**Background**

Machine shops and assembly firms want a compact six-axis industrial robot arm that loads machine tools, assembles and glues. The buyer of this design is a specialist maker who sells about 300 arms a year through dealers. Dealers bolt the arm to a stand, add a gripper and look after it. A separate cabinet supplies 200 V to the motors. The maker machines and assembles. It can spend at most €6,000 on tooling for any one piece, and it has no heat-treatment furnace.

**Goals**

- Reach 707 mm from the first axis to the wrist centre, with a 6 kg payload: 120 N at the tool face, which is 6 kg at 2 g.
- Turn at 200°/s or more on the three main axes and 250°/s or more on the wrist axes, in two-shift work.
- Swing through at least 300° on the first axis.
- Repeat a position within ±0.05 mm.
- Hold still when power fails, and still know its position when power returns.
- If control is lost, end the travel of the three main axes mechanically. The parts spoilt must be replaceable on site.
- Let a dealer's fitter change the drive of the tool axis, and zero the joints again, with hand tools.
- Offer two 4 mm compressed air lines above the first axis.

**Constraints**

- Mass at most 50 kg.
- At most 320 mm wide across shoulder and elbow, to enter machine doors.
- Sealed to IP54 against coolant splash and swarf, with no leads outside the arm between base and wrist.
- The stand has M10 threads at the corners of a 210 mm square.
- The tool face follows ISO 9409-1-31.5-4-M5.
- Works cost at most €9,000 without the cabinet.

---

**What the joints carry at full stretch**

I number the axes J1 to J6 from the floor. The shoulder, J2, stands 100 mm ahead of J1. The upper arm is 295 mm and the forearm 305 mm, with its axis 65 mm off the elbow's. The wrist centre then reaches 100 + 295 + √(305² + 65²) = 707 mm. The tool face is 97 mm further on, so the load hangs at most 295 + √(402² + 65²) = 702 mm from J2.

At 120 N that is 84 N·m. I allow 20 kg of links beyond J2, centred 0.35 m out, for another 137 N·m at 2 g. The sum is 221 N·m in a hard move and 110 N·m standing still. A 750 W motor through a 100:1 reducer gives 137 N·m rated and 333 N·m peak. J3 needs 120 N × 0.407 m = 49 N·m plus about 32 for the forearm at 2 g, and 40 standing still. It has 63 rated and 137 peak. J4 and J5 see 120 × 0.097 = 12 N·m against 18 rated. J6 has 5.4 N·m, which holds the load with its centre 45 mm off the axis at 2 g.

Planetary gearboxes would be cheaper, but one arc minute of play at J2 moves the tool 0.2 mm. So every axis gets a strain wave reducer with its own crossed roller bearing. J1's is sized by that bearing: J2's peak and the weight on the shoulder ask for an estimated 410 N·m of tilt, and the size 32 unit allows 580. J1 has 76 N·m rated and 216 peak. With about 9 kg·m² outstretched, the peak gives 24 rad/s², so full speed takes about 0.2 s.

**Motors that leave the middle free**

No lead may run outside, so the leads must cross each joint near its axis. That decides the layout.

A one-sided upper arm would be simpler, but the J2 motor sits on the axis and blocks it. I use two sides. The far one bolts to the reducers of J2 and J3; the near one turns on two ball bearings, and the leads pass through their hollow hubs. The J2 motor lies inside the shoulder barrel. From its flange to the near hub there is 134 mm, so I choose a short-frame motor, 122 mm long with its brake. Over its covers the arm is 276 mm wide. The two sides are tied only through the hubs, so the far side takes the arm's whole twist.

J1 and J4 have hollow reducers, each driven by a belt from a motor beside it. A motor on the axis would close the passage. J5's motor and reducer are 129 mm long together, and the prongs of the forearm stand 92 mm apart, so that motor lies 142.5 mm back and drives through a 1:1 belt in the far prong. J6's motor fits inside the wrist on its own axis, which saves a second belt or a bevel pair through J5.

The main loom climbs through a 32 mm sleeve in J1, out through the near shoulder hub, up the near side and in at the elbow. From plugs there a smaller loom goes on through a 16 mm sleeve in J4. Each joint that the leads cross has a free length between two grips. At J1 that is 580 mm for 170° each way, or 293°/m; I count on loose, fine-stranded cores bearing 360°/m. J4's leads lie in a coil that winds tighter or looser. The two air tubes leave the loom above J1.

**When an axis runs away**

At full speed and reach J1 carries ½ × 9 kg·m² × (4.6 rad/s)² = 95 J. A rigid cast stop would pass that blow into the castings. Instead a lug in the turret meets a mild steel pin, 16 mm thick, in the base. The motor's peak puts 216 / 0.097 = 2.2 kN on it, 40 mm above its socket: 222 MPa, just under yield. A run-in bends it. It is then drawn out by its thread, through a window under the turret lid.

J2 ends on a steel block with two hard urethane pads. Its peak puts 333 / 0.086 = 3.9 kN on a pad. J3 has a hardened pin that meets urethane buffers. J4 to J6 are limited by the controller alone.

**Castings without moulds**

The drives alone weigh 19 kg, so 31 kg is left for the rest. Iron links with the same walls would weigh 2.7 times as much as aluminium ones and break the limit. Die casting needs moulds far beyond €6,000 each, and a turret some 265 mm high would be mostly chips if cut from a block. So the links, from base to wrist, and their covers are sand castings in A356, delivered heat treated by the foundry. They ask for 1 to 2° of draft, 2.5 mm of stock on machined faces, walls of mostly 3.5 to 6 mm, and openings that let the cores out. Lids close the openings later.

Lids, motor plates and rings are laser cut, since that needs no tool. Hubs, sleeves and the tool flange are turned, and the small housing that carries J6's drive is milled from 6061. Motors, reducers, belts, bearings, seals and hardened pins are bought.

Lip seals close J1, J4 and the far side of J5, whose near side has a sealed bearing; at J1 and J4 they run on hardened rings, because bare aluminium would wear. Face seals close J2 and J3, and J6 relies on its reducer's own seal. Gaskets of 1 mm rubber are squeezed to 0.8 mm under the lids and covers. The large seals are made to order.

**Building it and opening it again**

The J1 drive is built on a deck at the bench and lowered into the base. The turret follows, then the J2 drive, the far side, the finished elbow, the near side, the fork and the wrist. Last come the looms, the covers and the zeroing.

For the J6 drive, the fitter takes off the near forearm cover and the cable clamp under it, then four M4 screws. The lead loop pays out 110 mm, enough to bring both plugs into reach. Each joint has a 3 mm pin hole or its equal on either link for a zeroing gauge. The belts of J1 and J4 are the awkward ones: a loom runs through the loop of each and must be drawn out first.

**Check against the brief**

- Reach: met, 707 mm.
- Payload: met on torque at every joint with the load's centre at the tool face, and with J2 and J3 above their rated values only in hard moves. A gripper that puts the centre more than about 45 mm further out takes J5 past its rating. Two-shift life is to be tested, once that of reducers, castings and twisted leads has been worked out from a duty cycle.
- Speed: met on paper, with 262, 240 and 300°/s on the main axes against 200, and 300, 300 and 480°/s on the wrist against 250. The motors must turn at 3,200 to 5,100 rpm, and their torque curves have yet to show that they can.
- First axis: met, 340° against 300°.
- Repeatability: to be tested. I have not worked out the arm's stiffness, and the two sides have no bridge between them. That stiffness and the lost motion of reducers and belts must be worked out before release.
- Power failure: every motor has a brake and an absolute encoder backed by a cell. The brakes' hold is to be tested; their ratings must first cover 110 / 100 = 1.1 N·m at J2's motor and 40 / 80 = 0.5 at J3's.
- Stops: fitted on all three main axes, to be tested. J2 is the weak spot. I estimate 600 N·m on its reducer in a full-speed run-in, against about 650 that it may take for a moment, so the arm must be inspected afterwards. That margin is too thin for an estimate: the loads on both J2's and J3's reducers, and the tilt on J1's bearing, must be worked out from measured pads and buffers, and these changed if they are too hard.
- Dealer service: met for the J6 drive. Zeroing has its pin holes, but the gauge isn't in the model yet and must be drawn.
- Air lines: met, two.
- Mass: my first budget was 38 kg; the pieces add up to about 43.5 kg. That is under 50, to be confirmed on the scale.
- Width: met, 276 mm against 320.
- Leads inside: met. IP54: to be tested. The face seals still run on the arm's aluminium, and need hard tracks or proof that it lasts.
- Stand and tool face: met, with four 11 mm holes on the 210 mm square and the ISO pattern.
- Tooling and works cost: not costed, so neither €6,000 a piece nor €9,000 an arm is shown until quotes are in. Sand castings, catalogue motors, laser-cut flat parts, one hub design for both shoulder and elbow, and one cover design for both arm sides serve them.
- No furnace: met, since hardened and heat-treated parts arrive that way.

design.py (build123d, millimetres) builds the pieces and their assembly, and ends with product, the parts list, where each made piece names the folder of its shop programs. Its other words: bodies: what moves as one, the first standing still; joins: how the copies of a body hold; joints: a tree, each at 0 in the pose drawn; loops: pins that close a linkage; couples: gears, screws, belts and cables; cables: drawn only; order: each copy with the way it comes from, and how far; show: about six seconds of the product at work; stands: false if it is held, hung or bolted down; mounted: what a wall, door or bench holds; part_of: the larger machine; yearly: how many are made in a year; spec: the ratings, loads, sizes and flows of such a product; drives: what moves each axis; tools: tool points with their payload. Part 1 of 5:

FILE: design.py
"""Six-axis industrial robot arm: 707 mm reach, 6 kg payload."""
import math
from functools import cache
from typing import NamedTuple

from build123d import *


# ---------------------------------------------------------------- axes
SHOULDER_X, SHOULDER_Z = 100, 322       # J2 from the foot's centre
UPPER_ARM = 295                         # J2 to J3
ELBOW_OFFSET = 65                       # J3 to the J4 line
FOREARM = 305                           # J3 to the wrist centre, along J4
FLANGE_X = 97                           # wrist centre to the tool face
LEAN, PITCH, ROLL = 3, 19, 3.5
BENT = 90 - PITCH + LEAN                # J3, from the straight arm

WORLD = Location()
ON_ARM = Pos(SHOULDER_X, 0, SHOULDER_Z) * Rot(0, -LEAN, 0)
ON_ELBOW = ON_ARM * Pos(0, 0, UPPER_ARM) * Rot(0, LEAN - PITCH, 0)
ON_FOREARM = ON_ELBOW * Pos(0, 0, ELBOW_OFFSET) * Rot(-ROLL, 0, 0)
ON_WRIST = ON_FOREARM * Pos(FOREARM, 0, 0)
X, Y, Z = Vector(1, 0, 0), Vector(0, 1, 0), Vector(0, 0, 1)

# ---------------------------------------------------------------- common sizes
STOCK, DRAFT = 2.5, 1.2                 # on castings; the foundry delivers them heat treated to T6, which has no step of its own
GASKET, SQUEEZED = 1, 0.8
LEAD_IN, PLAY = 0.5, 0.04               # at seats; off the diameter of spigots
SEAT_GRIP, JOURNAL_GRIP = 0.02, 0.01    # ball bearings: N7 seats, k5 journals
DOWEL_GRIP, DOWEL_PLAY = 0.01, 0.02     # a diamond dowel's p6 shank in its link, and its head in the reducer's output
DOWEL_SHANKS = {3: 2.5, 4: 3, 5: 4, 6: 5}       # by the head; its shoulder seats on the link, so the pin can't wander
RING_GRIP = 0.08                        # of liners and bushes in their seats

# ---------------------------------------------------------------- base
FOOT, FOOT_T, FOOT_BOLTS = 246, 15, 210
PEDESTAL_R, PEDESTAL_TOP = 117, 141
BOX_X, BOX_W, BOX_Z0, BOX_Z1 = -208, 174, 5, 114

# ---------------------------------------------------------------- turret
COLLAR_R, COLLAR_Z0, COLLAR_Z1 = 134, 131, 147
TURRET_R, CHEEK_Y = 117, 83
DOME_Z0, DOME_Z1 = 166, 212
ROOF_X, ROOF_Z, ROOF_SLOPE = -90, 294, 27
SHOULDER_R, WEB_SLOPE = 73, 38
HUB_Y = 86                              # end faces of the J2 and J3 hubs
ROOF = Plane((ROOF_X, 0, ROOF_Z), x_dir=X.rotate(Axis.Y, -ROOF_SLOPE), z_dir=Z.rotate(Axis.Y, -ROOF_SLOPE))

# ---------------------------------------------------------------- upper arm; its pieces lie with z outward, y toward the elbow
LOBE_J2, LOBE_J3, WAIST_ARC = 77, 64, 540
SIDE_IN, SIDE_BAY, SIDE_OUT = 88, 101, 122      # hub faces, the face between them, the rim
BOSS_J2, BOSS_J3 = 90, 82
COVER_H, COVER_WALL, COVER_LIP = 15, 3.5, 4
ARM_BEVEL = 14

# ---------------------------------------------------------------- elbow
ELBOW_FRONT, ELBOW_REAR, ELBOW_TOP, ELBOW_BOTTOM = 70, -63, 128, -11
ELBOW_Y, ELBOW_EDGE, ELBOW_R = 66, 20, 61
NOSE_R, NOSE_X, COLLAR_X = 60, 76, 86
CAP_END, CAP_KNEE, CAP_HEEL = -125, 49, -111

# ---------------------------------------------------------------- forearm
SKIRT_R, SKIRT_X0, SKIRT_X1, CONE_X = 62, 78, 106, 140
FORK_X0, FORK_Y, FORK_H = 80, 62, 44
FORK_KNEE, FORK_WAIST, FORK_WAIST_H, PRONG_R = 165, 215, 37, 45
ROOT_X, PRONG_Y = 211, 46
FORK_BEVEL = 12

# ---------------------------------------------------------------- wrist
WRIST_REAR, WRIST_FRONT, WRIST_Y = -74, 44, 43
WRIST_H, WRIST_FRONT_H, WRIST_REAR_H, WRIST_EDGE = 49, 45, 47, 16


def polar(r, angle):
    return r * math.cos(math.radians(angle)), r * math.sin(math.radians(angle))


def facing(at, way, x_dir=None):
    """The plane through a point, with its normal along way."""
    return Plane(at, x_dir=x_dir or (Y if abs(Vector(way).X) > 0.9 else X), z_dir=way)


def turned(points, plane=Plane.XY):
    """A solid of revolution about the plane's normal, from its (r, z) corners."""
    with BuildPart() as solid:
        with BuildSketch(Plane(plane.origin, x_dir=plane.x_dir, z_dir=-plane.y_dir)):
            Polygon(*points, align=None)
        revolve(axis=Axis(plane.origin, plane.z_dir))
    return solid.part


def rod(at, way, *steps):
    """A stepped round from a point along a way; steps are (radius, distance)."""
    return turned([(0, steps[0][1]), *steps, (0, steps[-1][1])], facing(at, way))


def outline(corners):
    """A polygon from (x, y) or (x, y, corner radius)."""
    if sum(a[0] * b[1] - a[1] * b[0] for a, b in zip(corners, corners[1:] + corners[:1])) < 0:
        corners = corners[::-1]
    with BuildSketch() as face:
        Polygon(*[c[:2] for c in corners], align=None)
        for x, y, r in (c for c in corners if len(c) == 3):
            fillet(face.vertices().sort_by_distance((x, y, 0))[0], r)
    return face.sketch


def drafted(profile, half):
    """An xz profile drawn out to each side of y = 0, with draft."""
    with BuildPart() as solid:
        extrude(Plane.XZ * profile, half, taper=DRAFT)
        mirror(about=Plane.XZ)
    return solid.part


def edges_at(shape, axis, value):
    return shape.edges().filter_by(lambda e: all(abs((e @ t).dot(axis) - value) < 1e-3 for t in (0, 0.5, 1)))


def ring_of(at, way, pcd, count, first=0):
    """Points on a bolt circle."""
    plane = facing(at, way)
    return [plane.from_local_coords(polar(pcd / 2, first + 360 * k / count)) for k in range(count)]


PITCHES = {3: 0.5, 4: 0.7, 5: 0.8, 6: 1, 8: 1.25, 10: 1.5, 12: 1.75}
CLEAR = {3: 3.4, 4: 4.5, 5: 5.5, 6: 6.6, 8: 9, 10: 11}


class Holes(NamedTuple):
    """Like holes: their mouths, the way in, diameter and depth. kind: drill, tap, ream, pin (reamed to the bottom), or spot (flat-bottomed, cut from above the mouth)."""
    at: list
    into: Vector
    d: float
    depth: float
    kind: str = "drill"

    @property
    def core(self):
        return round(self.d - PITCHES[self.d], 2) if self.kind == "tap" else round(self.d - 0.2, 1) if self.kind in ("ream", "pin") else self.d

    @property
    def drilled(self):
        return self.depth + (1.6 * PITCHES[self.d] if self.kind == "tap" else 1 if self.kind == "ream" else 0)

    def tool(self):
        r, core = self.d / 2, self.core / 2
        if self.kind == "spot":
            return rod((0, 0, 0), Z, (r, -self.depth), (r, 0))
        under = [(core, self.depth), (core, self.drilled)] if self.drilled > self.depth else []
        return turned([(0, -0.6), (r, -0.6), (r, self.depth), *under, (0, self.drilled + (0.6 if self.kind == "pin" else 0.36) * core)])

    def threads(self):
        return [{"male": False, "d": self.d, "pitch": PITCHES[self.d], "from": tuple(Vector(p)), "to": tuple(Vector(p) + self.into * self.depth)} for p in self.at]


class Seat(NamedTuple):
    """A round recess: the middle of its floor, the way out, diameter, depth and lead-in."""
    at: tuple
    way: Vector
    d: float
    depth: float
    lead: float = 0

    def tool(self):
        r = self.d / 2
        mouth = [(r, self.depth - self.lead), (r + self.lead + 0.3, self.depth + 0.3)] if self.lead else [(r, self.depth + 1)]
        return rod(self.at, self.way, (r, 0), *mouth)


class Band(NamedTuple):
    """An outside diameter for a seal: the middle of its foot, the way out, diameter and length."""
    at: tuple
    way: Vector
    d: float
    depth: float

    def tool(self):
        r = self.d / 2
        return turned([(r, 0), (r + 6, 0), (r + 6, self.depth + 1), (r - LEAD_IN - 1, self.depth + 1), (r, self.depth - LEAD_IN)], facing(self.at, self.way))


def machine(*features):
    """Cuts seats, bands and holes from the piece that is being built."""
    for feature in features:
        if isinstance(feature, Holes):
            with Locations(*[facing(p, feature.into).location for p in feature.at]):
                add(feature.tool(), mode=Mode.SUBTRACT)
        else:
            add(feature.tool(), mode=Mode.SUBTRACT)


def face_off(at, way):
    """Takes the stock off the piece that is being built."""
    split(bisect_by=facing(at, way), keep=Keep.BOTTOM)


def zero_hole(at, into):
    """Each axis has one on either link. At the axis's zero both lie in one plane through it, and a slotted gauge slips over two pins set in them."""
    return Holes([at], Vector(into), 3, 4, "pin")


def mirrored(points):
    return [*points, *[(-x, y) for x, y in points if x]]


def about_x(half):
    """The corners of an outline that is symmetric about its x axis, from those of one half."""
    return [*half, *[(x, -y, *r) for x, y, *r in half[::-1]]]


def about_y(half):
    return [*half, *[(-x, *rest) for x, *rest in half[::-1]]]


# ================================================================ bought drives, to catalogue sizes; z points to the output
class Servo(NamedTuple):
    watts: int
    frame: float
    pilot: float
    pcd: float
    screw: int
    screws: int
    flange: float
    shaft: float
    shaft_l: float
    key: float
    end_screw: int
    stator_l: float
    brake_l: float
    length: float
    cap: float
    grams: tuple        # stator, rotor, brake, encoder

    @property
    def key_top(self):
        return self.shaft / 2 + 0.4 * self.key

    def bolts(self, z=0):
        return ring_of((0, 0, z), Z, self.pcd, self.screws, 45)

    def sockets(self):
        """Power and brake; encoder."""
        return [facing((6, self.frame / 2, -(self.stator_l + self.brake_l) / 2), Y), facing((-6, self.cap / 2, -(self.brake_l + self.length) / 2), Y)]


SERVO_750 = Servo(750, 80, 70, 90, 6, 4, 10.5, 19, 35, 6, 6, 72, 100, 122, 48, (1500, 600, 600, 150))      # a short-frame series
SERVO_400 = Servo(400, 60, 50, 70, 5, 4, 8, 14, 30, 5, 5, 68, 96, 118, 42, (850, 300, 350, 100))
SERVO_150 = Servo(150, 40, 30, 46, 4, 2, 5, 8, 25, 3, 3, 74, 101, 119, 36, (400, 110, 140, 50))
SERVO_100 = Servo(100, 40, 30, 46, 4, 2, 5, 8, 25, 3, 3, 55, 82, 100, 36, (280, 80, 140, 50))
PLUG_W, PLUG_L, PLUG_H, PLUG_NOSE, PLUG_GRIP = 11, 15, 9, 4, 0.02


class Gear(NamedTuple):
    """A strain wave unit. hat: the flexspline stands and the circular spline turns; else the cup turns."""
    size: int
    ratio: int
    hat: bool
    flange: float
    flange_t: float
    body: float         # a hat unit's rear pilot, a cup unit's front body
    output: float
    length: float
    cam: float
    bore: float         # through the output
    fixing: tuple       # screw, count, circle, first angle
    driving: tuple      # screw, count, circle, depth
    dowel: tuple        # a diamond pin in the link, which clocks it to the output: diameter, length, radius
    grams: tuple        # housing, output, wave generator
    shaft: float = 0    # its own input shaft
    hollow: float = 0
    tail: float = 0

    def bolts(self, at, way):
        return ring_of(at, way, self.fixing[2], self.fixing[1], self.fixing[3])

    def outputs(self, at, way):
        return ring_of(at, way, self.driving[2], self.driving[1], 180 / self.driving[1])

    def dowel_hole(self, at, way, into, depth):
        """In the link that lies on the output."""
        return Holes(ring_of(at, way, 2 * self.dowel[2], 1), into, DOWEL_SHANKS[self.dowel[0]], depth, "ream")


# J1 is a size 32 for its bearing, which allows 580 N m of tilt; J2's peak and the weight on the shoulder ask 410.
# The hollow units of J1 and J4 are of the light series, with aluminium housings: 3.6 and 0.78 kg.
J1_GEAR = Gear(32, 51, True, 142, 22, 115, 115, 45, 80, 36, (5, 12, 132, 15), (6, 12, 74, 11.5), (6, 12, 50), (1100, 1850, 650), 45, 36, 35)
J2_GEAR = Gear(32, -100, False, 138, 16, 113, 84, 45, 80, 36, (6, 12, 125, 0), (10, 8, 58, 14), (6, 12, 35), (2050, 550, 600))
J3_GEAR = Gear(25, -80, False, 107, 14, 86, 64, 37, 61, 27, (5, 8, 96, 0), (8, 8, 46, 13), (5, 12, 26), (970, 290, 240))
J4_GEAR = Gear(17, 81, True, 80, 18, 64, 62, 38, 42, 19, (3, 12, 74, 15), (4, 8, 46, 9.5), (4, 10, 23), (270, 380, 130), 25, 19, 28)
J5_GEAR = Gear(17, -80, False, 74, 7, 60, 44, 29, 42, 0, (3, 8, 68, 22.5), (4, 8, 27, 8), (3, 8, 18), (360, 130, 80), 8, 0, 15)
J6_GEAR = Gear(14, 51, True, 73, 12, 48, 56, 29, 35, 22, (4, 6, 65, 0), (3, 6, 47, 7.5), (3, 8, 24), (220, 210, 60))
HAT_PILOT = {32: 7, 17: 6, 14: 3}


class Pulley(NamedTuple):
    """A catalogue GT pulley, with teeth from z = 0 to width. A keyed one has two flanges and a set screw; one on a hollow shaft has a slit hub above its teeth."""
    pitch: int
    teeth: int
    bore: float
    screw: tuple
    key: float = 0
    hub: float = 0

    @property
    def r(self):
        return round(self.pitch * self.teeth / math.tau - {3: 0.38, 5: 0.57}[self.pitch], 2)

    @property
    def width(self):
        return {3: 9.8, 5: 14}[self.pitch]

    @property
    def grip(self):
        return self.bore / 2 + 0.4 * self.key

    @property
    def thread(self):
        d = self.screw[0]
        if self.key:
            return Holes([(self.r, 0, self.width / 2)], -X, d, self.r - self.grip, "tap")
        return Holes([(self.bore / 2 + d, -SLIT / 2, self.width + (self.hub + SLIT) / 2)], -Y, d, self.screw[1] - SLIT, "tap")


PULLEY_FLANGE, PULLEY_RIM, SLIT, JAW = 1.5, 2.2, 1, 4
GT_GAPS = {3: 2.3, 5: 3.9}      # across the mouth, by pitch
J1_MOTOR_PULLEY, J1_GEAR_PULLEY = Pulley(5, 28, 19, (5, 6), key=6), Pulley(5, 40, 45, (4, 14), hub=10)
J4_MOTOR_PULLEY, J4_GEAR_PULLEY = Pulley(3, 32, 8, (3, 6), key=3), Pulley(3, 40, 25, (3, 12), hub=7.5)
J5_PULLEY = Pulley(3, 30, 8, (3, 6), key=3)

# ================================================================ seats and holes of the base
BASE_FLOOR, BASE_LID_Z, BASE_LID_R, BASE_MOUTH_R = 12, 5.5, 105, 92
PEDESTAL_WALL, BOX_WALL = 6, 4
DECK_Z, DECK_T, DECK_R, DECK_BOLTS_R = 136, 10, 109, 100
DECK_PLAY, TOWER_R, J1_SEAT = 0.25, 73, 172
J1_OUT = J1_SEAT + J1_GEAR.length
J1_CENTRES, J1_PLATE_T, J1_BELT_Z = 59.2, 8, 154
BELT_WAY, BELT_WAY_TOP = 64, 165.5
LID_T, PANEL_T, PANEL_W, PANEL_H, PANEL_Z = 2, 3, 168, 100, 60
WINDOW_W, WINDOW_H = 142, 78
HAN_Z, HAN_SCREWS, HAN_CUTOUT = 18, (103, 32), (86, 35)     # size 16B bulkhead housing
BOARD_W, BOARD_H, BOARD_T, BOARD_AT, STANDOFF = 116, 34, 1.6, (-8, -19), 8
BOARD_HOLES = mirrored([(BOARD_W / 2 - 4.5, y) for y in (4.5 - BOARD_H / 2, BOARD_H / 2 - 4.5)])
CELL_AT, CELL_PEGS = (-20, -6), [(-23.24, 6), (23.24, -6)]      # AA holder
ENCODER_PLUGS, TRUNK_PLUG = [(15.4 * (k - 2.5), 12) for k in range(6)], (32, -10)
AIR_INLETS = [(60, -29.5), (60, -11.5)]
PANEL_SCREWS = mirrored([(77, y) for y in (-43, 0, 43)])
PANEL_EARTH, BASE_CLAMP_AT = (-62, 28), (-135, -45)
PANEL = facing((BOX_X - SQUEEZED - PANEL_T, 0, PANEL_Z), X)
BOARD = PANEL.location * Pos(*BOARD_AT, STANDOFF)


class Clamp(NamedTuple):
    """A saddle over a rubber cushion: the cushion's window and wall, the screws' spacing, strip, screw, and whether it carries nuts."""
    window: tuple
    wall: float
    span: float
    strip: float
    t: float
    screw: int
    nuts: bool

    @property
    def wide(self):
        return self.window[0] + 2 * self.wall

    @property
    def high(self):
        """Screwed down, it squeezes the cushion's two walls by a quarter."""
        return self.window[1] + 1.5 * self.wall

    def holes(self, z=0):
        return [(x, 0, z) for x in (-self.span / 2, self.span / 2)]


# Screwed down, the windows of the base and arm clamps close on their bundles; those of the guide and the fork clamp stay wide, and let the twist of J2 and J5 run through.
BASE_CLAMP, ARM_CLAMP = Clamp((17, 14), 4, 49, 12, 2, 4, True), Clamp((17, 9.5), 4, 47, 12, 1.5, 4, False)
FORK_CLAMP, GUIDE = Clamp((12, 6), 2, 30, 9, 1, 3, False), Clamp((34, 43), 4, 64, 15, 2, 5, True)
ON_BASE_CLAMP = Pos(*BASE_CLAMP_AT, BASE_FLOOR) * Rot(0, 0, 90)

FOOT_HOLES = Holes([(x, y, 0) for x, y in mirrored([(FOOT_BOLTS / 2, s * FOOT_BOLTS / 2) for s in (-1, 1)])], Z, 11, FOOT_T + 1)
FOOT_SPOTS = Holes([(x, y, FOOT_T - 1.5) for x, y, _ in FOOT_HOLES.at], -Z, 22, 2, "spot")
FOOT_DOWELS = Holes([(FOOT_BOLTS / 2, s * 78, 0) for s in (-1, 1)], Z, 8, 9, "ream")
BASE_LID_SEAT = Seat((0, 0, BASE_LID_Z), -Z, 2 * BASE_LID_R + 3, BASE_LID_Z)
BASE_LID_HOLES = Holes(ring_of((0, 0, BASE_LID_Z), Z, 197, 6), Z, 4, 8.5, "tap")
BASE_CLAMP_HOLES = Holes([(ON_BASE_CLAMP * Pos(p)).position for p in BASE_CLAMP.holes(BOX_Z0 + 0.5 - BASE_FLOOR)], Z, 4.5, 8)
BASE_CLAMP_SPOTS = Holes(BASE_CLAMP_HOLES.at, Z, 10, 1, "spot")
DECK_SEAT = Seat((0, 0, DECK_Z), Z, 2 * DECK_R, PEDESTAL_TOP - DECK_Z, LEAD_IN)
J1_SEAL, WEAR_RING_T, WEAR_RING_GRIP = (228, 244, 8), 1.5, 0.2
J1_SEAL_BAND = Band((0, 0, COLLAR_Z0 - 2), Z, J1_SEAL[0] - 2 * WEAR_RING_T, PEDESTAL_TOP - COLLAR_Z0 + 2)
DECK_HOLES = Holes([(*polar(DECK_BOLTS_R, s * a), DECK_Z) for a in (25, 75, 125) for s in (1, -1)], -Z, 6, 12, "tap")
DECK_DOWEL = Holes([(*polar(DECK_BOLTS_R, 50), DECK_Z)], -Z, 6, 8, "ream")
PANEL_HOLES = Holes([(BOX_X, y, PANEL_Z + z) for y, z in PANEL_SCREWS], X, 4, 12, "tap")
# The J1 stop is a mild steel pin in the base, which the turret's lug meets at 172 degrees, 40 above the pin's seat. It holds the motor's peak, 2.2 kN, without bending.
# A run-in at full speed and reach bends it at 5 to 9 kN; it takes the arm's 95 J by leaning 20 degrees, and is then drawn through a window in the turret's floor and replaced.
J1_PIN, J1_PIN_R, J1_PIN_Z, J1_PIN_GRIP = (16, 96), 97, 116, 0.03       # the pin
J1_LUG = (12, 87, 156, 171)             # its thickness, inner radius and lower edge, and the underside of the haunch that passes over the pin
J1_STOP = Holes([(J1_PIN_R, 0, J1_PIN_Z)], -Z, J1_PIN[0], 46, "ream")
J1_STOP_VENT = Holes([(J1_PIN_R, 0, J1_PIN_Z - J1_STOP.depth)], -Z, 8, 7)
J1_LEAN_AT, J1_LEAN_ROOM = (J1_PIN_R - 4, 0, J1_PIN_Z), (28, 44, 10.5)        # the base and the deck leave the pin room to lean 28 degrees each way
DECK_NOTCH_X, DECK_NOTCH = J1_PIN_R + 14, (50, 54, 8)
J1_ZERO_WAY = Vector(polar(1, 75))
BASE_ZERO = zero_hole(J1_ZERO_WAY * (PEDESTAL_R - 2) + Z * 122, -J1_ZERO_WAY)

J1_PILOT = Seat((0, 0, J1_SEAT - HAT_PILOT[32] - 1), Z, J1_GEAR.body, HAT_PILOT[32] + 1, LEAD_IN)
DECK_RELIEF = Seat((0, 0, J1_SEAT - 12), -Z, 122, J1_SEAT - 12 - DECK_Z)       # it lightens the tower, under the reducer's pilot
J1_FIXING = Holes(J1_GEAR.bolts((0, 0, J1_SEAT), Z), -Z, 5, 9.5, "tap")
J1_PLATE_SLOTS = [(x, s * 53) for x in (-10, 18) for s in (-1, 1)]      # all four lie over the mouth of the base
J1_PLATE_HOLES = Holes([(x - J1_CENTRES, y, DECK_Z) for x, y in J1_PLATE_SLOTS], Z, 6, DECK_T + 3.5, "tap")
DECK_CLEAR = Holes(DECK_HOLES.at, Z, 6.6, DECK_T + STOCK + 1)
DECK_SPOTS = Holes([Vector(p) + Z * DECK_T for p in DECK_HOLES.at], -Z, 12, 2.5, "spot")
DECK_PIN = Holes(DECK_DOWEL.at, Z, 6.1, DECK_T + 2.5)
EARTH = Holes([(58, -62, DECK_Z)], Z, 5, DECK_T + 3.5, "tap")

# ================================================================ seats and holes of the turret
J2 = Vector(SHOULDER_X, 0, SHOULDER_Z)
TURRET_WALL, TURRET_FLOOR, TURRET_FLOOR_T, TURRET_BOSS = 5, 218, 9, 226
OUTPUT_Y, ADAPTER_T, HUB_WALL = 113, 10, 12                 # J2 and J3
IDLE_FLANGE, IDLE_FLANGE_T, IDLE_PCD, IDLE_BORE = 114, 6, 102, 52
IDLE_PILOT, IDLE_PILOT_L, IDLE_MOUTH = 82, 4, 77              # bored in line with the reducer's seat, from the cored mouth
IDLE_WALL_Y = HUB_Y - IDLE_FLANGE_T - 8
J2_Y, J3_Y = OUTPUT_Y - J2_GEAR.length, OUTPUT_Y - J3_GEAR.length
HATCH_AT, HATCH_L, HATCH_W, HATCH_DEEP = 79, 142, 84, 2     # in the roof's plane
HATCH_RIM = 11.5
HATCH_SCREWS = mirrored([(x, s * y) for x, y in ((77, 26), (29, 47.5)) for s in (-1, 1)])
HATCH = Plane(ROOF.from_local_coords((HATCH_AT, 0, -HATCH_DEEP)), x_dir=ROOF.x_dir, z_dir=ROOF.z_dir)
AIR_OUTLETS = Holes([(-24, -CHEEK_Y, z) for z in (280, 242)], Y, 12, TURRET_WALL + 4, "tap")
ON_GUIDE = Location(facing((29, TURRET_WALL - CHEEK_Y, 256), Y, Vector(polar(1, -49)[0], 0, polar(1, -49)[1])))
GUIDE_HOLES = Holes([(ON_GUIDE * Pos(p)).position for p in GUIDE.holes(-TURRET_WALL)], Y, 5.5, TURRET_WALL + 1)
GUIDE_SPOTS = Holes([p + Y * 0.5 for p in GUIDE_HOLES.at], Y, 10, 1, "spot")
TURRET_EARTH = Holes([(-70, 35, TURRET_FLOOR)], -Z, 5, TURRET_FLOOR_T + 2, "tap")
PLUG_WAY = Vector(polar(1, 195))
TURRET_PLUG = Holes([PLUG_WAY * (TURRET_R + 2.2) + Z * 160], -PLUG_WAY, 5, 10, "tap")      # a spare thread on a low boss, closed by a screw
J2_ZERO_WAY = X.rotate(Axis.Y, 30)
TURRET_ZEROS = (zero_hole(J1_ZERO_WAY * COLLAR_R + Z * 139, -J1_ZERO_WAY), zero_hole(J2 + Y * 52 + J2_ZERO_WAY * (SHOULDER_R + 0.5), -J2_ZERO_WAY))

# The J2 stop is a steel block with two pads on the far cheek. Two radial faces on the drive side meet the pads square on, 86 from the axis:
# J2's peak puts 3.9 kN on a pad, and the block's two M10 bear 70 kN. The pads are long and hard, so that a run-in at full speed spends itself in crushing one, which is then replaced.
J2_RANGE, OVERRUN, LUG_ANGLE = (-100, 135), 3, 41       # from upright; the faces stand so far to each side of the arm's line
PAD, PAD_R, BLOCK_T, BLOCK_R, BLOCK_SEAT = (12, 12, 17), 86.5, 17, (79, 98, 120), 3.2
PAD_ANGLE = 180 - LUG_ANGLE - OVERRUN - (J2_RANGE[1] - J2_RANGE[0]) / 2
ON_BLOCK = facing(J2 + Y * (CHEEK_Y - 1), Y, X.rotate(Axis.Y, sum(J2_RANGE) / 2))       # its y points away from J2
BLOCK_SCREWS, BED_HALF = [(0, 90), (0, 109)], (13, 18.6, 10)
BLOCK_SPOTS = Holes([(x, y, BLOCK_T - 10.5) for x, y in BLOCK_SCREWS], -Z, 17, 10.5, "spot")
BLOCK_CLEAR = Holes(BLOCK_SPOTS.at, -Z, CLEAR[10], BLOCK_T - 10)
J2_STOP = Holes([ON_BLOCK.from_local_coords(p) for p in BLOCK_SCREWS], -Y, 10, 15.5, "tap")


def block_plan(more=0):
    """Its two ends lie a pad's thickness behind the radial planes in which the arm stops."""
    half = [(y * math.tan(math.radians(PAD_ANGLE)) - PAD[2] / math.cos(math.radians(PAD_ANGLE)), y, 1) for y in BLOCK_R[:2]] + [(10, BLOCK_R[2], 4)]
    plan = outline(about_y(half))
    return offset(plan, more) if more else plan


def block_bed(more=0):
    """The low boss on the cheek that the block lies on."""
    plan = outline(about_y(list(zip(BED_HALF, BLOCK_R, (1, 1, 4)))))
    return offset(plan, more) if more else plan


J1_SEAL_SEAT = Seat((0, 0, COLLAR_Z0 + J1_SEAL[2]), -Z, *J1_SEAL[1:], LEAD_IN)
J1_OUT_SEAT = Seat((0, 0, J1_OUT), -Z, J1_GEAR.output, J1_OUT - TURRET_FLOOR + TURRET_FLOOR_T, LEAD_IN)
J1_OUT_FACE = Seat((0, 0, TURRET_BOSS), Z, 88, STOCK)
J1_WAY, FLOOR_WINDOW, FLOOR_WINDOW_ANGLE = 60, (38, 22), 35
J1_OUT_HOLES = Holes(J1_GEAR.outputs((0, 0, J1_OUT), Z), Z, CLEAR[6], TURRET_BOSS + STOCK + 1 - J1_OUT)
J1_DOWEL = J1_GEAR.dowel_hole((0, 0, J1_OUT), Z, Z, J1_OUT_HOLES.depth)
HATCH_HOLES = Holes([HATCH.from_local_coords(p) for p in HATCH_SCREWS], -HATCH.z_dir, 4, 9, "tap")


def drive_end(centre, gear, y, seal):
    """The far end of a hub: the reducer's seat, the seal's band, the fixing holes."""
    floor = centre + Y * (y - ADAPTER_T)
    return (Seat(floor, Y, gear.flange, HUB_Y - y + ADAPTER_T, LEAD_IN), Band(centre + Y * (CHEEK_Y + 0.5), Y, seal, HUB_Y - CHEEK_Y - 0.5),
            Holes(gear.bolts(floor, Y), -Y, gear.fixing[0], HUB_WALL + 2.5, "tap"))


def idle_end(centre, seal):
    """The near end of a hub: the idle hub's seat, the seal's band, the fixing holes, the pilot bore."""
    floor = centre - Y * (HUB_Y - IDLE_FLANGE_T)
    return (Seat(floor, -Y, IDLE_FLANGE + 0.5, IDLE_FLANGE_T, LEAD_IN), Band(centre - Y * (CHEEK_Y + 0.5), -Y, seal, HUB_Y - CHEEK_Y - 0.5),
            Holes(ring_of(floor, -Y, IDLE_PCD, 6), Y, 5, 10, "tap"), Seat(centre - Y * (IDLE_WALL_Y - 1), -Y, IDLE_PILOT, HUB_Y - IDLE_FLANGE_T - IDLE_WALL_Y + 1, LEAD_IN))


J2_SEAL, J3_SEAL = (143, 152), (120, 126)
J2_DRIVE_END, J2_IDLE_END = drive_end(J2, J2_GEAR, J2_Y, J2_SEAL[0]), idle_end(J2, J2_SEAL[0])
J3_DRIVE_END, J3_IDLE_END = drive_end(Vector(), J3_GEAR, J3_Y, J3_SEAL[0]), idle_end(Vector(), J3_SEAL[0])

# ================================================================ upper arm
NEAR, FAR = ON_ARM * facing((0, 0, 0), -Y).location, ON_ARM * facing((0, 0, 0), Y, -X).location
ARM_SCREWS = mirrored([(0, -68.5), (68.5, 0), (49.5, 98), (43.5, 196), (55.5, UPPER_ARM), (0, UPPER_ARM + 55.5)])
ARM_RIM, ARM_FLOOR, COVER_SEAT = 6, 106, 4.5
DRIVE_FLOOR = 116                                           # the drive side's web takes the arm's whole twist
HUBS = (0, UPPER_ARM)
ARM_RIM_HOLES = Holes([(x, y, SIDE_OUT) for x, y in ARM_SCREWS], -Z, 5, 8.5, "tap")
LOBE_FLOOR = 108                                            # each lobe is a cup, which the reducer and its screw heads stand in
DRIVE_POCKETS = [seat for y, gear in zip(HUBS, (J2_GEAR, J3_GEAR)) for seat in (
    Seat((0, y, LOBE_FLOOR), -Z, gear.flange + 2, LOBE_FLOOR - SIDE_IN), Seat((0, y, OUTPUT_Y - 3), -Z, gear.body + 4, OUTPUT_Y - 3 - LOBE_FLOOR),
    Seat((0, y, OUTPUT_Y), -Z, gear.output, 3, LEAD_IN))]
DRIVE_HOLES = [Holes(gear.outputs((0, y, OUTPUT_Y), Z), Z, CLEAR[gear.driving[0]], SIDE_OUT + 1 - OUTPUT_Y) for y, gear in zip(HUBS, (J2_GEAR, J3_GEAR))]
DRIVE_DOWELS = [gear.dowel_hole((0, y, OUTPUT_Y), Z, Z, 7.5) for y, gear in zip(HUBS, (J2_GEAR, J3_GEAR))]
RING_T, RING_SUNK = 3, 2        # steel rings spread the output screws' heads on the casting, to about 125 MPa
RINGS = {gear: (gear.driving[2] - 2.4 * gear.driving[0], gear.driving[2] + 2.4 * gear.driving[0]) for gear in (J2_GEAR, J3_GEAR)}
RING_SEATS = [Seat((0, y, SIDE_OUT - RING_SUNK), Z, math.ceil(ring[1] + 0.5), RING_SUNK) for y, ring in zip(HUBS, RINGS.values())]
# The J3 stop is a hardened pin, pressed deep into the drive side. It meets a urethane buffer on either end of a lug that is cast on the elbow.
# A run-in at full speed, 26 J with payload and rotor, squeezes the buffer to half its length at about 8 kN, which puts 125 MPa on the pin's seat; the buffer is then replaced.
J3_RANGE, J3_PIN, J3_PIN_R, J3_PIN_DEEP, J3_PIN_GRIP = (-120, 156), (14, 50), 72, 30, 0.02
J3_STOP = Seat((0, UPPER_ARM - J3_PIN_R, SIDE_IN + J3_PIN_DEEP), -Z, J3_PIN[0] - J3_PIN_GRIP, J3_PIN_DEEP, LEAD_IN)
J3_STOP_VENT = Holes([(0, UPPER_ARM - J3_PIN_R, SIDE_OUT)], -Z, 6, SIDE_OUT - SIDE_IN - J3_PIN_DEEP + 1)     # the pin is knocked out through it
SIDE_PLUG = Holes([(-50, 67, SIDE_IN)], Z, 5, 7.5, "tap")       # a spare thread, closed by a set screw
SIDE_ZEROS = (zero_hole(Vector(-J2_ZERO_WAY.X, J2_ZERO_WAY.Z) * LOBE_J2 + Z * ARM_FLOOR, (J2_ZERO_WAY.X, -J2_ZERO_WAY.Z)), zero_hole((LOBE_J3, UPPER_ARM, ARM_FLOOR), -X))


def stop_notch(side):
    """Cut from the drive side's boss, it lets the stop block pass and ends in the radial face that meets a pad."""
    at = lambda r, angle: (side * polar(r, angle)[1], polar(r, angle)[0])
    inner, outer, end = LOBE_J2 + 0.5, BOSS_J2 + 14, 90
    with BuildSketch() as notch:
        with BuildLine():
            ThreePointArc(at(inner, LUG_ANGLE), at(inner, (LUG_ANGLE + end) / 2), at(inner, end))
            Polyline(at(inner, end), at(outer, end), at(outer, LUG_ANGLE), at(inner, LUG_ANGLE))
        make_face()
        fillet(notch.vertices(), 3.2)
    return notch.sketch


BIG_BEARING, BEARING_Z = (60, 78, 10), 93                   # 6812
BEARING_TOP = BEARING_Z + BIG_BEARING[2]
RETAINER, RETAINER_PCD = (73, 96), 87
IDLE_RELIEFS = [Seat((0, y, SIDE_IN + 2), -Z, IDLE_FLANGE + 1, 2) for y in HUBS]
IDLE_FLOATS = (0, 0.3)          # the J2 bearing locates the idle side; the J3 bearing's outer ring slides so far each way in an H7 seat
IDLE_FLOORS = [Seat((0, y, BEARING_TOP + free), Z, RETAINER[1] + 1, SIDE_OUT - BEARING_TOP - free) for y, free in zip(HUBS, IDLE_FLOATS)]
IDLE_SEATS = [Seat((0, y, BEARING_Z - free), Z, BIG_BEARING[1] + (SEAT_GRIP if free else -SEAT_GRIP), BIG_BEARING[2] + 2 * free, LEAD_IN) for y, free in zip(HUBS, IDLE_FLOATS)]
IDLE_MOUTHS = [Seat((0, y, SIDE_IN - STOCK - 0.5), Z, RETAINER[0], 8) for y in HUBS]
RETAINER_HOLES = [Holes(ring_of(floor.at, Z, RETAINER_PCD, 4, 45), -Z, 4, 9.5, "tap") for floor in IDLE_FLOORS]
IDLE_POCKET_Z, IDLE_POCKET_R, IDLE_BOSS_R, IDLE_RIBS = 94, 6.2, 51.5, (20, 8)      # pockets lighten the lobes round the bearings' bosses
ARM_CLAMP_Y, ARM_CLAMP_Z = (118, 176), 115
ARM_CLAMP_HOLES = Holes([(x, y, ARM_CLAMP_Z) for y in ARM_CLAMP_Y for x, _, _ in ARM_CLAMP.holes()], -Z, 4, 8, "tap")
ARM_EARTH = Holes([(30, 147, ARM_CLAMP_Z)], -Z, 5, 9, "tap")
ARM_EARTH_SPOT = Holes(ARM_EARTH.at, -Z, 16, STOCK + 1, "spot")


def cover_holes(points, screw, spot):
    return (Holes([(x, y, COVER_SEAT) for x, y in points], -Z, spot, COVER_H, "spot"), Holes([(x, y, COVER_SEAT) for x, y in points], -Z, CLEAR[screw], COVER_SEAT + 1))


ARM_COVER_HOLES = cover_holes(ARM_SCREWS, 5, 10)

# ================================================================ seats and holes of the elbow
J4 = Vector(0, 0, ELBOW_OFFSET)
ELBOW_WALL, CAP_WALL, BULKHEAD_X = 5.5, 4, 60
J4_OUT = ELBOW_FRONT + J4_GEAR.length
J4_MOTOR_AT, J4_PLATE_X, SMALL_PLATE_T, J4_BELT_X = (36, 27), 33, 4, 50     # the motor from the J4 line: 45 between centres
J4_SLIDE = math.degrees(math.atan2(J4_MOTOR_AT[1], J4_MOTOR_AT[0]))
J4_POSTS = [(47, 60), (-4, 107)]
CAP_SCREWS, CAP_SEAT = mirrored([(24, 120), (58, 10)]), 9
J4_SEATS = (Seat(J4 + X * ELBOW_FRONT, X, J4_GEAR.flange + 0.6, COLLAR_X - ELBOW_FRONT), Seat(J4 + X * (BULKHEAD_X - 1), X, J4_GEAR.body, ELBOW_FRONT - BULKHEAD_X + 1, LEAD_IN))
J4_SEAL = (95, 110, 8)
J4_SEAL_BAND = Band(J4 + X * (NOSE_X + 0.5), X, J4_SEAL[0] - 2 * WEAR_RING_T, COLLAR_X - NOSE_X - 0.5)
J4_FIXING = Holes(J4_GEAR.bolts(J4 + X * ELBOW_FRONT, X), -X, 3, 11.5, "tap")
J4_POST_HOLES = Holes([(J4_PLATE_X + SMALL_PLATE_T, y, z) for y, z in J4_POSTS], X, 4, 10, "tap")
J4_POST_SPOTS = Holes(J4_POST_HOLES.at, X, 14, STOCK + 1, "spot")
CAP_HOLES = Holes([(ELBOW_REAR, y, z) for y, z in CAP_SCREWS], X, 4, 8, "tap")
CAP_CLEAR = Holes([(ELBOW_REAR - SQUEEZED, y, z) for y, z in CAP_SCREWS], -X, 4.5, CAP_SEAT + 1)
CAP_SPOTS = Holes([(ELBOW_REAR - SQUEEZED - CAP_SEAT, y, z) for y, z in CAP_SCREWS], X, 8, ELBOW_REAR - CAP_END, "spot")
LIFT_HOLE = Holes([(-44, 0, ELBOW_TOP + 2)], -Z, 8, 10, "tap")
BUFFER, BUFFER_STUD, BUFFER_Y = (16, 20), (5, 8), 75
J3_LUG_R, J3_LUG_Y, SEAT_CUTTER, SEAT_CUT = 81, 65, 6, (-7.5, 13)       # the lug, and the buffer that ends J3 backward
BUFFER_LAG = OVERRUN + math.degrees(math.asin((BUFFER[1] + J3_PIN[0]) / 2 / J3_PIN_R))


def buffer_seat(limit, side):
    """An end of the elbow's lug; its x points away from J3. The middle of the buffer lies on a radius, so the pin stays square on it through its stroke."""
    radial = X.rotate(Axis.Y, 180 - limit - side * BUFFER_LAG)
    way = radial.rotate(Axis.Y, side * 90)
    return facing(Y * BUFFER_Y + radial * J3_PIN_R - way * BUFFER[1] / 2, way, radial)


BUFFER_SEATS = [buffer_seat(limit, side) for limit, side in zip(J3_RANGE, (-1, 1))]
BUFFER_CUTS = [[seat.from_local_coords((x, 0, SEAT_CUTTER / 2)) + Y * (floor - BUFFER_Y) for x in SEAT_CUT] for seat, floor in zip(BUFFER_SEATS, (ELBOW_Y + 0.5, J3_LUG_Y - 1))]
BUFFER_HOLES = [Holes([seat.origin], -seat.z_dir, BUFFER_STUD[0], BUFFER_STUD[1] + 1, "tap") for seat in BUFFER_SEATS]
ELBOW_ZEROS = (zero_hole((-ELBOW_R, 75, 0), X), zero_hole((BULKHEAD_X + 5, 0, ELBOW_TOP + 1), -Z))      # J3 is zeroed with the forearm square to the arm
BOSS_Y = ELBOW_WALL + 6 - ELBOW_Y       # bosses for the harness, on the near wall
CLIP_BORE, CLIP_T, CLIP_W, CLIP_ARM = 13, 2.5, 12, 17
CLIP_HOLE = Holes([(J4_PLATE_X + SMALL_PLATE_T, BOSS_Y, 70)], X, 4, 10, "tap")
BREAK_HOLES = Holes([(ELBOW_REAR, BOSS_Y, z) for z in (52, 88)], X, 4, 9, "tap")
ELBOW_EARTH = Holes([(ELBOW_REAR, BOSS_Y, 30)], X, 5, 9, "tap")
BREAK_T, BREAK_SOCKET_L, BREAK_PLUG_L, BREAK_Z = 3, 17, 15, 103
COIL_R, COIL_PITCH, COIL_X, COIL_CORE = 15.5, 9.5, -47, (18, 70)        # the J4 service coil, and the core that it lies on
BREAK_BUSH = (-COIL_R, ELBOW_OFFSET - COIL_R)


class Break(NamedTuple):
    """A push-pull connector on the break plate: its place along the row, its size, the angle between its two keys, and its rating."""
    y: float
    d: float
    code: int
    rating: str

    @property
    def nose(self):
        return self.d / 2 - 1.6

    @property
    def thread(self):
        return BREAK_THREADS[self.d]


BREAK_THREADS, BREAK_THREAD_L, BREAK_NUT_T = {11: (12, 1), 9: (9, 0.5)}, 6, 2.5       # a socket comes wired, through the plate from its lead's side, and takes a slotted ring nut
POWER_BREAK, ENCODER_BREAK = "6 poles 250 V 5 A for 0.34 mm2", "5 poles 50 V 2 A, screened"
BREAKS = {"J5 power": Break(-50, 11, 60, POWER_BREAK), "J6 power": Break(-34, 11, 120, POWER_BREAK), "J5 encoder": Break(-19, 9, 60, ENCODER_BREAK), "J6 encoder": Break(-5, 9, 120, ENCODER_BREAK)}

# ================================================================ seats and holes of the forearm
FORK_WALL, FORK_WALL_X, FORK_WAY, ROOT_T, ROOT_MOUTH, ROOT_LID = 4.5, 116, 34, 6, 56, 68
PRONG_FLOOR, WEB_Y = 51, 42
J5_CENTRES, J5_PLATE_Y, J5_BELT_Y = 142.5, 48, 66.5
J5_MOTOR_X = FOREARM - J5_CENTRES
J5_Y = PRONG_FLOOR + J5_GEAR.flange_t
J5_OUT = J5_Y - J5_GEAR.length
J5_PLATE, J5_SLOTS = (78, 59), mirrored([(30, s * 23) for s in (-1, 1)])       # the screws and their washers stand outside the belt's strands
J5_POCKET = (J5_PLATE[0] + 6, J5_PLATE[1] + 3, 5.5)
SMALL_BEARING, WRIST_BEARING_Y = (35, 47, 7), 35.5           # 6807
WRIST_HUB, WRIST_HUB_T, WRIST_HUB_PILOT, WRIST_HUB_PCD, WRIST_HUB_BORE = 62, 4, 42, 52, 26
FORK_CLAMP_X, FORK_EARTH = 240, Holes([(220, -FORK_Y, 15)], Y, 5, 9, "tap")
FORK_SCREWS = [(FOREARM + 41, 0), *[(x, s * z) for x, z in ((88, 37), (209, 31)) for s in (-1, 1)]]
ROOT_SCREWS = mirrored([(26, s * 26) for s in (-1, 1)])
FORK_COVER_HOLES = cover_holes(FORK_SCREWS, 4, 8)
FORK_RIM_HOLES = [Holes([(x, way.Y * FORK_Y, z) for x, z in FORK_SCREWS], -way, 4, 8, "tap") for way in (-Y, Y)]
PRONG_SEATS = [Seat(X * FOREARM + way * PRONG_FLOOR, way, J5_GEAR.flange + 1, FORK_Y - PRONG_FLOOR) for way in (-Y, Y)]
PRONG_BORES = [Seat(X * FOREARM + way * (PRONG_Y - STOCK - 1), way, d, PRONG_FLOOR - PRONG_Y + STOCK + 1, LEAD_IN) for way, d in ((-Y, WRIST_HUB_PILOT), (Y, J5_GEAR.body))]
J5_FIXING = Holes(J5_GEAR.bolts((FOREARM, PRONG_FLOOR, 0), -Y), -Y, 3, 6.5, "tap")
WRIST_HUB_HOLES = Holes(ring_of((FOREARM, -PRONG_FLOOR, 0), Y, WRIST_HUB_PCD, 6, 30), Y, 3, 6.5, "tap")
J5_PLATE_HOLES = Holes([(J5_MOTOR_X + x, J5_PLATE_Y, z) for x, z in J5_SLOTS], -Y, 4, 8, "tap")
FORK_CLAMP_HOLES = Holes([(FORK_CLAMP_X, -FORK_Y, z) for z, _, _ in FORK_CLAMP.holes()], Y, 3, 7, "tap")
J4_SEAL_SEAT = Seat((SKIRT_X0 + J4_SEAL[2], 0, 0), -X, J4_SEAL[1], J4_SEAL[2], LEAD_IN)
J4_OUT_SEAT = Seat((J4_OUT, 0, 0), -X, J4_GEAR.output, J4_OUT - SKIRT_X1, LEAD_IN)
J4_OUT_FACE = Seat((FORK_WALL_X, 0, 0), X, 56, STOCK)
J4_OUT_HOLES = Holes(J4_GEAR.outputs((J4_OUT, 0, 0), X), X, 4.5, FORK_WALL_X + STOCK + 1 - J4_OUT)
ROOT_HOLES = Holes([(ROOT_X, y, z) for y, z in ROOT_SCREWS], -X, 3, ROOT_T + 1.5, "tap")
J4_DOWEL = J4_GEAR.dowel_hole((J4_OUT, 0, 0), X, X, FORK_WALL_X + 1 - J4_OUT)
FORK_ZEROS = (zero_hole((SKIRT_X1 - 11, 0, SKIRT_R - 0.5), -Z), zero_hole((FOREARM, PRONG_Y + 3.5, PRONG_R), -Z))

# ================================================================ seats and holes of the wrist
WRIST_WALL, WRIST_BULKHEAD, WRIST_MOUTH, J5_WALL_Y = 4.5, 37, 68, 21.5
J5_SEAL = (60, 68, 4)
HOUSING_T, HOUSING_L, HOUSING_BOSS, HOUSING_SPIGOT = 7, 12, 80, 3
J6_MOTOR_X, J6_X = WRIST_FRONT - HOUSING_SPIGOT, WRIST_FRONT + HOUSING_L
J6_OUT = J6_X + J6_GEAR.length
HOUSING_SCREWS = mirrored([(33, s * 34) for s in (-1, 1)])
J5_SEATS = (Seat((0, WRIST_Y - J5_SEAL[2], 0), Y, J5_SEAL[1], J5_SEAL[2], LEAD_IN), Seat((0, J5_OUT + 2, 0), Y, J5_GEAR.body + 3, WRIST_Y - J5_SEAL[2] - J5_OUT - 2),
            Seat((0, J5_OUT, 0), Y, J5_GEAR.output, 2, LEAD_IN))
J5_OUT_HOLES = Holes(J5_GEAR.outputs((0, J5_OUT, 0), -Y), -Y, 4.5, 5)

J5_OUT_SPOTS = Holes(J5_GEAR.outputs((0, J5_WALL_Y + 4, 0), -Y), Y, 8, 5, "spot")
WRIST_BEARING_SEAT = Seat((0, -WRIST_BEARING_Y, 0), -Y, SMALL_BEARING[1] - SEAT_GRIP, WRIST_Y - WRIST_BEARING_Y, LEAD_IN)
WRIST_MOUTH_SEAT = Seat((WRIST_BULKHEAD - 0.5, 0, 0), X, WRIST_MOUTH, WRIST_FRONT - WRIST_BULKHEAD + 0.5, LEAD_IN)
HOUSING_HOLES = Holes([(WRIST_FRONT, y, z) for y, z in HOUSING_SCREWS], -X, 4, 10.5, "tap")
J5_DOWEL = J5_GEAR.dowel_hole((0, J5_OUT, 0), -Y, -Y, J5_OUT - J5_WALL_Y + 1)
WRIST_PLUGS = Holes([(39, -WRIST_Y, z) for z in (-27, 27)], Y, 3, 5, "tap")      # spare threads, closed by set screws
WRIST_ZERO = zero_hole((0, 18, WRIST_H - 1), -Z)

# Tool face to ISO 9409-1-31.5-4-M5
TOOL_SPIGOT, TOOL_RECESS, TOOL_PCD, TOOL_DISC, TOOL_DISC_T = 40, 20, 31.5, 66, 4
TOOL_T, TOOL_SUNK = FLANGE_X - J6_OUT, 1.4      # the output screws are sunk, to leave the spigot its 6 mm
TOOL_HOLES = (Holes(ring_of((0, 0, TOOL_T), Z, TOOL_PCD, 4, 45), -Z, 5, 8, "tap"), Holes([(0, TOOL_PCD / 2, TOOL_T)], -Z, 5, 6, "ream"),
              Holes(J6_GEAR.outputs((0, 0, TOOL_DISC_T - TOOL_SUNK), Z), -Z, 6, TOOL_SUNK, "spot"),
              Holes(J6_GEAR.outputs((0, 0, TOOL_DISC_T), Z), -Z, 3.4, TOOL_DISC_T + 1), J6_GEAR.dowel_hole((0, 0, TOOL_DISC_T), Z, -Z, TOOL_DISC_T + 1))


# ================================================================ outer shapes of the castings, with their machining stock
@cache
def base_skin():
    rear = BOX_X - STOCK - 1
    with BuildPart() as skin:
        with BuildSketch(Plane.XY.offset(FOOT_T)):
            RectangleRounded(FOOT, FOOT, 8)
        extrude(amount=-FOOT_T - STOCK, taper=DRAFT)
        top = PEDESTAL_TOP + STOCK
        with BuildSketch(Plane.XZ) as wall:
            Polygon((0, 0), (PEDESTAL_R + 5, 0), (PEDESTAL_R + 5, FOOT_T), (PEDESTAL_R, FOOT_T), (PEDESTAL_R - 2.3, top), (0, top), align=None)
            fillet(wall.vertices().sort_by_distance((PEDESTAL_R, FOOT_T, 0))[0], 4.5)
            Rectangle(FOOT, 2 * (FOOT_T - 3), mode=Mode.SUBTRACT)
        revolve(axis=Axis.Z)
        with BuildPart() as box:
            with BuildSketch(Plane.XY.offset(FOOT_T)) as plan:
                with Locations((rear, 0)):
                    Rectangle(-rear - 60, BOX_W + 2, align=(Align.MIN, Align.CENTER))
                Circle(PEDESTAL_R - 0.5)
                fillet(plan.vertices().filter_by(lambda v: v.X > rear + 1 and abs(v.Y) > 1), 14)
            extrude(plan.sketch, BOX_Z1 - FOOT_T, taper=DRAFT)
            extrude(plan.sketch, BOX_Z0 - FOOT_T, taper=DRAFT)
            fillet(edges_at(box.part, Z, BOX_Z1).sort_by(Axis.X)[1:], 4)
    return skin.part


def shoulder_web(r):
    """The wedge under the J2 barrel, tangent to radius r."""
    tangent = Vector(SHOULDER_X, SHOULDER_Z) + Vector(polar(r, WEB_SLOPE - 90))
    foot = tangent - Vector(polar(95, WEB_SLOPE))
    return outline([(foot.X, foot.Y), (tangent.X, tangent.Y), (SHOULDER_X, SHOULDER_Z), (foot.X, SHOULDER_Z - 20)])


def turret_tower(inset, z0, roof):
    """The turret's upright body: a cylinder with two flat cheeks, under the sloping roof."""
    with BuildPart() as tower:
        with BuildSketch(Plane.XY.offset(z0)) as plan:
            Circle(TURRET_R - inset)
            Rectangle(3 * TURRET_R, 2 * (CHEEK_Y - inset), mode=Mode.INTERSECT)
            fillet(plan.vertices().filter_by(lambda v: abs(v.Y) > 1), 14)
        extrude(amount=2 * SHOULDER_Z)
        for lean in (DRAFT, -DRAFT):
            split(bisect_by=Plane(ROOF.offset(1 - roof).origin, z_dir=ROOF.z_dir.rotate(Axis((0, 0, 0), ROOF.x_dir), lean)), keep=Keep.BOTTOM)
        fillet(tower.edges().filter_by(lambda e: abs((e @ 0.5).Y) > 1 and abs(ROOF.to_local_coords(e @ 0.5).Z + roof) < 2), 5)
        split(bisect_by=Plane.XY.offset(SHOULDER_Z + 42 - roof), keep=Keep.BOTTOM)
    return tower.part


@cache
def turret_skin():
    z0 = COLLAR_Z0 - STOCK
    with BuildPart() as web:
        add(drafted(shoulder_web(SHOULDER_R + 0.8), CHEEK_Y))
        fillet(web.edges().filter_by(lambda e: abs(abs(e.center().Y) - CHEEK_Y) < 0.01).group_by(Axis.Z)[0], 6)
    with BuildPart() as skin:
        with BuildSketch(Plane.XZ):
            add(outline([(0, z0), (COLLAR_R, z0), (COLLAR_R, COLLAR_Z1 - 0.5, 3), (TURRET_R + 2, COLLAR_Z1 + 0.5, 5), (TURRET_R + 1.5, DOME_Z0 + 2, 8),
                         (CHEEK_Y + 20, DOME_Z1 - 17, 60), (CHEEK_Y - 8, DOME_Z1 + 7), (0, DOME_Z1 + 7)]))
        revolve(axis=Axis.Z)
        add(turret_tower(0, DOME_Z0 - 8, 0))
        fillet(skin.edges(Select.NEW), 8)
        for way in (Y, -Y):
            add(rod((SHOULDER_X, 0, SHOULDER_Z), way, (SHOULDER_R + 1.6, 0), (SHOULDER_R, HUB_Y + STOCK)))
        add(web.part)
        add(rod(TURRET_PLUG.at[0], PLUG_WAY, (12, -1.5), (5, 0)))
        extrude(ON_BLOCK * block_bed(BLOCK_SEAT - 0.5), STOCK, dir=Y, taper=5)
    return skin.part


def bone(inset=0):
    """The upper arm's outline: two lobes and a hollow arc on each flank."""
    r2, r3, arc = LOBE_J2 - inset, LOBE_J3 - inset, WAIST_ARC + inset
    along = ((r2 + arc) ** 2 - (r3 + arc) ** 2 + UPPER_ARM ** 2) / (2 * UPPER_ARM)
    centre, elbow = Vector(math.sqrt((r2 + arc) ** 2 - along ** 2), along), Vector(0, UPPER_ARM)
    low, high, waist = centre.normalized() * r2, elbow + (centre - elbow).normalized() * r3, centre - X * arc
    other = lambda p: (-p.X, p.Y)
    with BuildSketch() as face:
        with BuildLine():
            ThreePointArc(other(low), (0, -r2), low)
            ThreePointArc(low, waist, high)
            ThreePointArc(high, (0, UPPER_ARM + r3), other(high))
            ThreePointArc(other(high), other(waist), other(low))
        make_face()
    return face.sketch


@cache
def side_skin():
    top, bottom = SIDE_OUT + STOCK, SIDE_IN - STOCK
    with BuildPart() as bay:
        with Locations((0, UPPER_ARM / 2, SIDE_BAY)):
            Box(3 * LOBE_J2, UPPER_ARM, 30, align=(Align.CENTER, Align.CENTER, Align.MAX))
        for y, r in ((0, BOSS_J2), (UPPER_ARM, BOSS_J3)):
            add(rod((0, y, 0), Z, (r - 6, SIDE_IN - 13), (r + 7, SIDE_BAY + 2)), mode=Mode.SUBTRACT)
    with BuildPart() as skin:
        for end in (top, bottom):
            extrude(Plane.XY.offset(ARM_FLOOR) * bone(), end - ARM_FLOOR, taper=DRAFT)
        add(bay.part.solids().sort_by(SortBy.VOLUME)[-1], mode=Mode.SUBTRACT)
        fillet(edges_at(skin.part, Z, SIDE_BAY).filter_by(lambda e: abs((e @ 0.5).X) < 1), 10)
    return skin.part


def prong(inset=0):
    """The outline of the forearm's sides and covers."""
    r, x0, h = PRONG_R - inset, FORK_X0 + inset, FORK_H - inset
    fall = math.atan2(FORK_H - FORK_WAIST_H, FORK_WAIST - FORK_KNEE)
    rise = math.asin(PRONG_R / math.hypot(FOREARM - FORK_WAIST, FORK_WAIST_H)) - math.atan2(FORK_WAIST_H, FOREARM - FORK_WAIST)
    knee = FORK_KNEE - inset * math.tan(fall / 2)
    waist = Vector(FORK_WAIST, FORK_WAIST_H) - Vector(polar(inset / math.cos((rise + fall) / 2), 90 + math.degrees(rise - fall) / 2))
    nose = Vector(FOREARM, 0) + Vector(polar(r, 90 + math.degrees(rise)))
    flank = [(x0, h), (knee, h), (waist.X, waist.Y), (nose.X, nose.Y)]
    with BuildSketch() as face:
        with BuildLine():
            Polyline(*flank[::-1], *[(x, -y) for x, y in flank])
            ThreePointArc((nose.X, -nose.Y), (FOREARM + r, 0), nose)
        make_face()
        for x, radius in ((x0, 5), (knee, 80 - inset), (waist.X, 120 + inset)):
            fillet(face.vertices().filter_by(lambda v: abs(v.X - x) < 0.01), radius)
    return face.sketch


def bevelled(shape, inset, bevel, lip, height, edge, under=STOCK):
    """A cover's body: a low upright lip, a wide bevel and a flat crown."""
    with BuildPart() as body:
        for z, more in ((-under, 0), (lip, 0.3), (height, bevel)):
            with BuildSketch(Plane.XY.offset(z)):
                add(shape(inset + more))
        loft(ruled=True)
        fillet(edges_at(body.part, Z, height), edge)
    return body.part


@cache
def cover_skin(shape, bevel):
    return bevelled(shape, 0, bevel, COVER_LIP, COVER_H, 4)


def elbow_box(inset, rear):
    """The elbow housing between its hubs."""
    front, top, bottom = ELBOW_FRONT + 1 - inset, ELBOW_TOP + 1 - inset, ELBOW_BOTTOM - 1 + inset
    with BuildPart() as box:
        add(drafted(outline([(rear - 5, bottom), (front - 16, bottom), (front, 26), (front, top), (rear - 5, top)]), ELBOW_Y - inset))
        sides = box.edges().filter_by(lambda e: abs(abs(e.center().Y) - ELBOW_Y + inset) < 0.01)
        fillet(sides.group_by(Axis.Z)[-1], ELBOW_EDGE - inset)
        split(bisect_by=Plane.YZ.offset(rear))
    return box.part


def elbow_lug():
    """It carries the two J3 buffers."""
    with BuildPart() as lug:
        add(spun([(ELBOW_R - 2, J3_LUG_Y), (J3_LUG_R + 0.4, J3_LUG_Y), (J3_LUG_R, CHEEK_Y, 2), (ELBOW_R - 2, CHEEK_Y)], facing((0, 0, 0), Y)))
        for seat in BUFFER_SEATS:
            face_off(seat.origin + seat.z_dir * (STOCK - 0.5), seat.z_dir + Y * math.tan(math.radians(DRAFT)))
    return lug.part.solids().sort_by(Axis.X)[-1]


@cache
def elbow_skin():
    with BuildPart() as skin:
        add(elbow_box(0, ELBOW_REAR - STOCK))
        add(elbow_lug())
        for way in (Y, -Y):
            add(rod((0, 0, 0), way, (ELBOW_R + 1.6, 0), (ELBOW_R, HUB_Y + STOCK)))
        add(rod((0, 0, ELBOW_OFFSET), X, (NOSE_R, ELBOW_FRONT - 12), (NOSE_R, NOSE_X - 1), (50, NOSE_X), (50, COLLAR_X + STOCK)))
        add(rod(LIFT_HOLE.at[0], Z, (9.5, -4), (9, 0)))
    return skin.part


def cap_body(inset, start):
    """The elbow's rear cap; its lower end is cut back."""
    top, bottom, half = ELBOW_TOP + 0.5 - inset, ELBOW_BOTTOM - 0.5 + inset, ELBOW_Y - inset
    end, heel = CAP_END + inset, CAP_HEEL + inset
    with BuildPart() as body:
        extrude(Plane.YZ.offset(start) * outline([(-half, bottom, 6), (half, bottom, 6), (half, top, ELBOW_EDGE - inset), (-half, top, ELBOW_EDGE - inset)]), end - start, taper=1.5)
        split(bisect_by=facing((end, 0, CAP_KNEE), (CAP_KNEE - ELBOW_BOTTOM, 0, heel - end)))
        fillet(body.edges().filter_by(lambda e: max((e @ 0).X, (e @ 1).X) < heel + 1 and abs((e @ 0.5).Y) + abs((e @ 0.5).Z - CAP_KNEE) > 1), 2 if inset else 4)
    return body.part


@cache
def cap_skin():
    return cap_body(0, ELBOW_REAR - SQUEEZED + STOCK)


@cache
def fork_skin():
    with BuildPart() as skin:
        extrude(Plane.XZ * prong(), FORK_Y + STOCK, both=True)
        add(rod((0, 0, 0), X, (SKIRT_R - 0.5, SKIRT_X0 - STOCK), (SKIRT_R - 0.5, SKIRT_X1), (FORK_H - 2, CONE_X)))
        fillet(skin.edges().filter_by(GeomType.HYPERBOLA), 15)
        gap = PRONG_Y - STOCK
        extrude(outline([(ROOT_X + STOCK, -gap, 10), (2 * FOREARM, -gap), (2 * FOREARM, gap), (ROOT_X + STOCK, gap, 10)]), 60, both=True, mode=Mode.SUBTRACT)
    return skin.part


def wrist_box(inset, front):
    rear, h, h0, h1 = WRIST_REAR + inset, WRIST_H - inset, WRIST_REAR_H - inset, WRIST_FRONT_H - inset
    with BuildPart() as box:
        add(drafted(outline([(rear, -h0), (-10, -h, 200), (front, -h1), (front, h1), (-10, h, 200), (rear, h0)]), WRIST_Y - inset))
        fillet(box.edges().filter_by(lambda e: abs(abs(e.center().Y) - WRIST_Y + inset) < 0.01 and abs(e.center().Z) > 20), WRIST_EDGE - inset)
    return box.part


@cache
def wrist_skin():
    with BuildPart() as skin:
        add(wrist_box(0, WRIST_FRONT + STOCK))
        add(rod((0, 0, 0), Y, (J5_GEAR.body / 2 - 2, J5_OUT + 4.5), (J5_GEAR.body / 2 - 1, WRIST_Y + 1)), mode=Mode.SUBTRACT)
    return skin.part
# ================================================================ what the cores leave hollow
def slab(plane, w, h, r, z0, z1):
    """A rounded rectangle on a plane, from z0 to z1."""
    with BuildPart() as solid:
        with BuildSketch(plane.offset(z0)):
            RectangleRounded(w, h, r)
        extrude(amount=z1 - z0)
    return solid.part
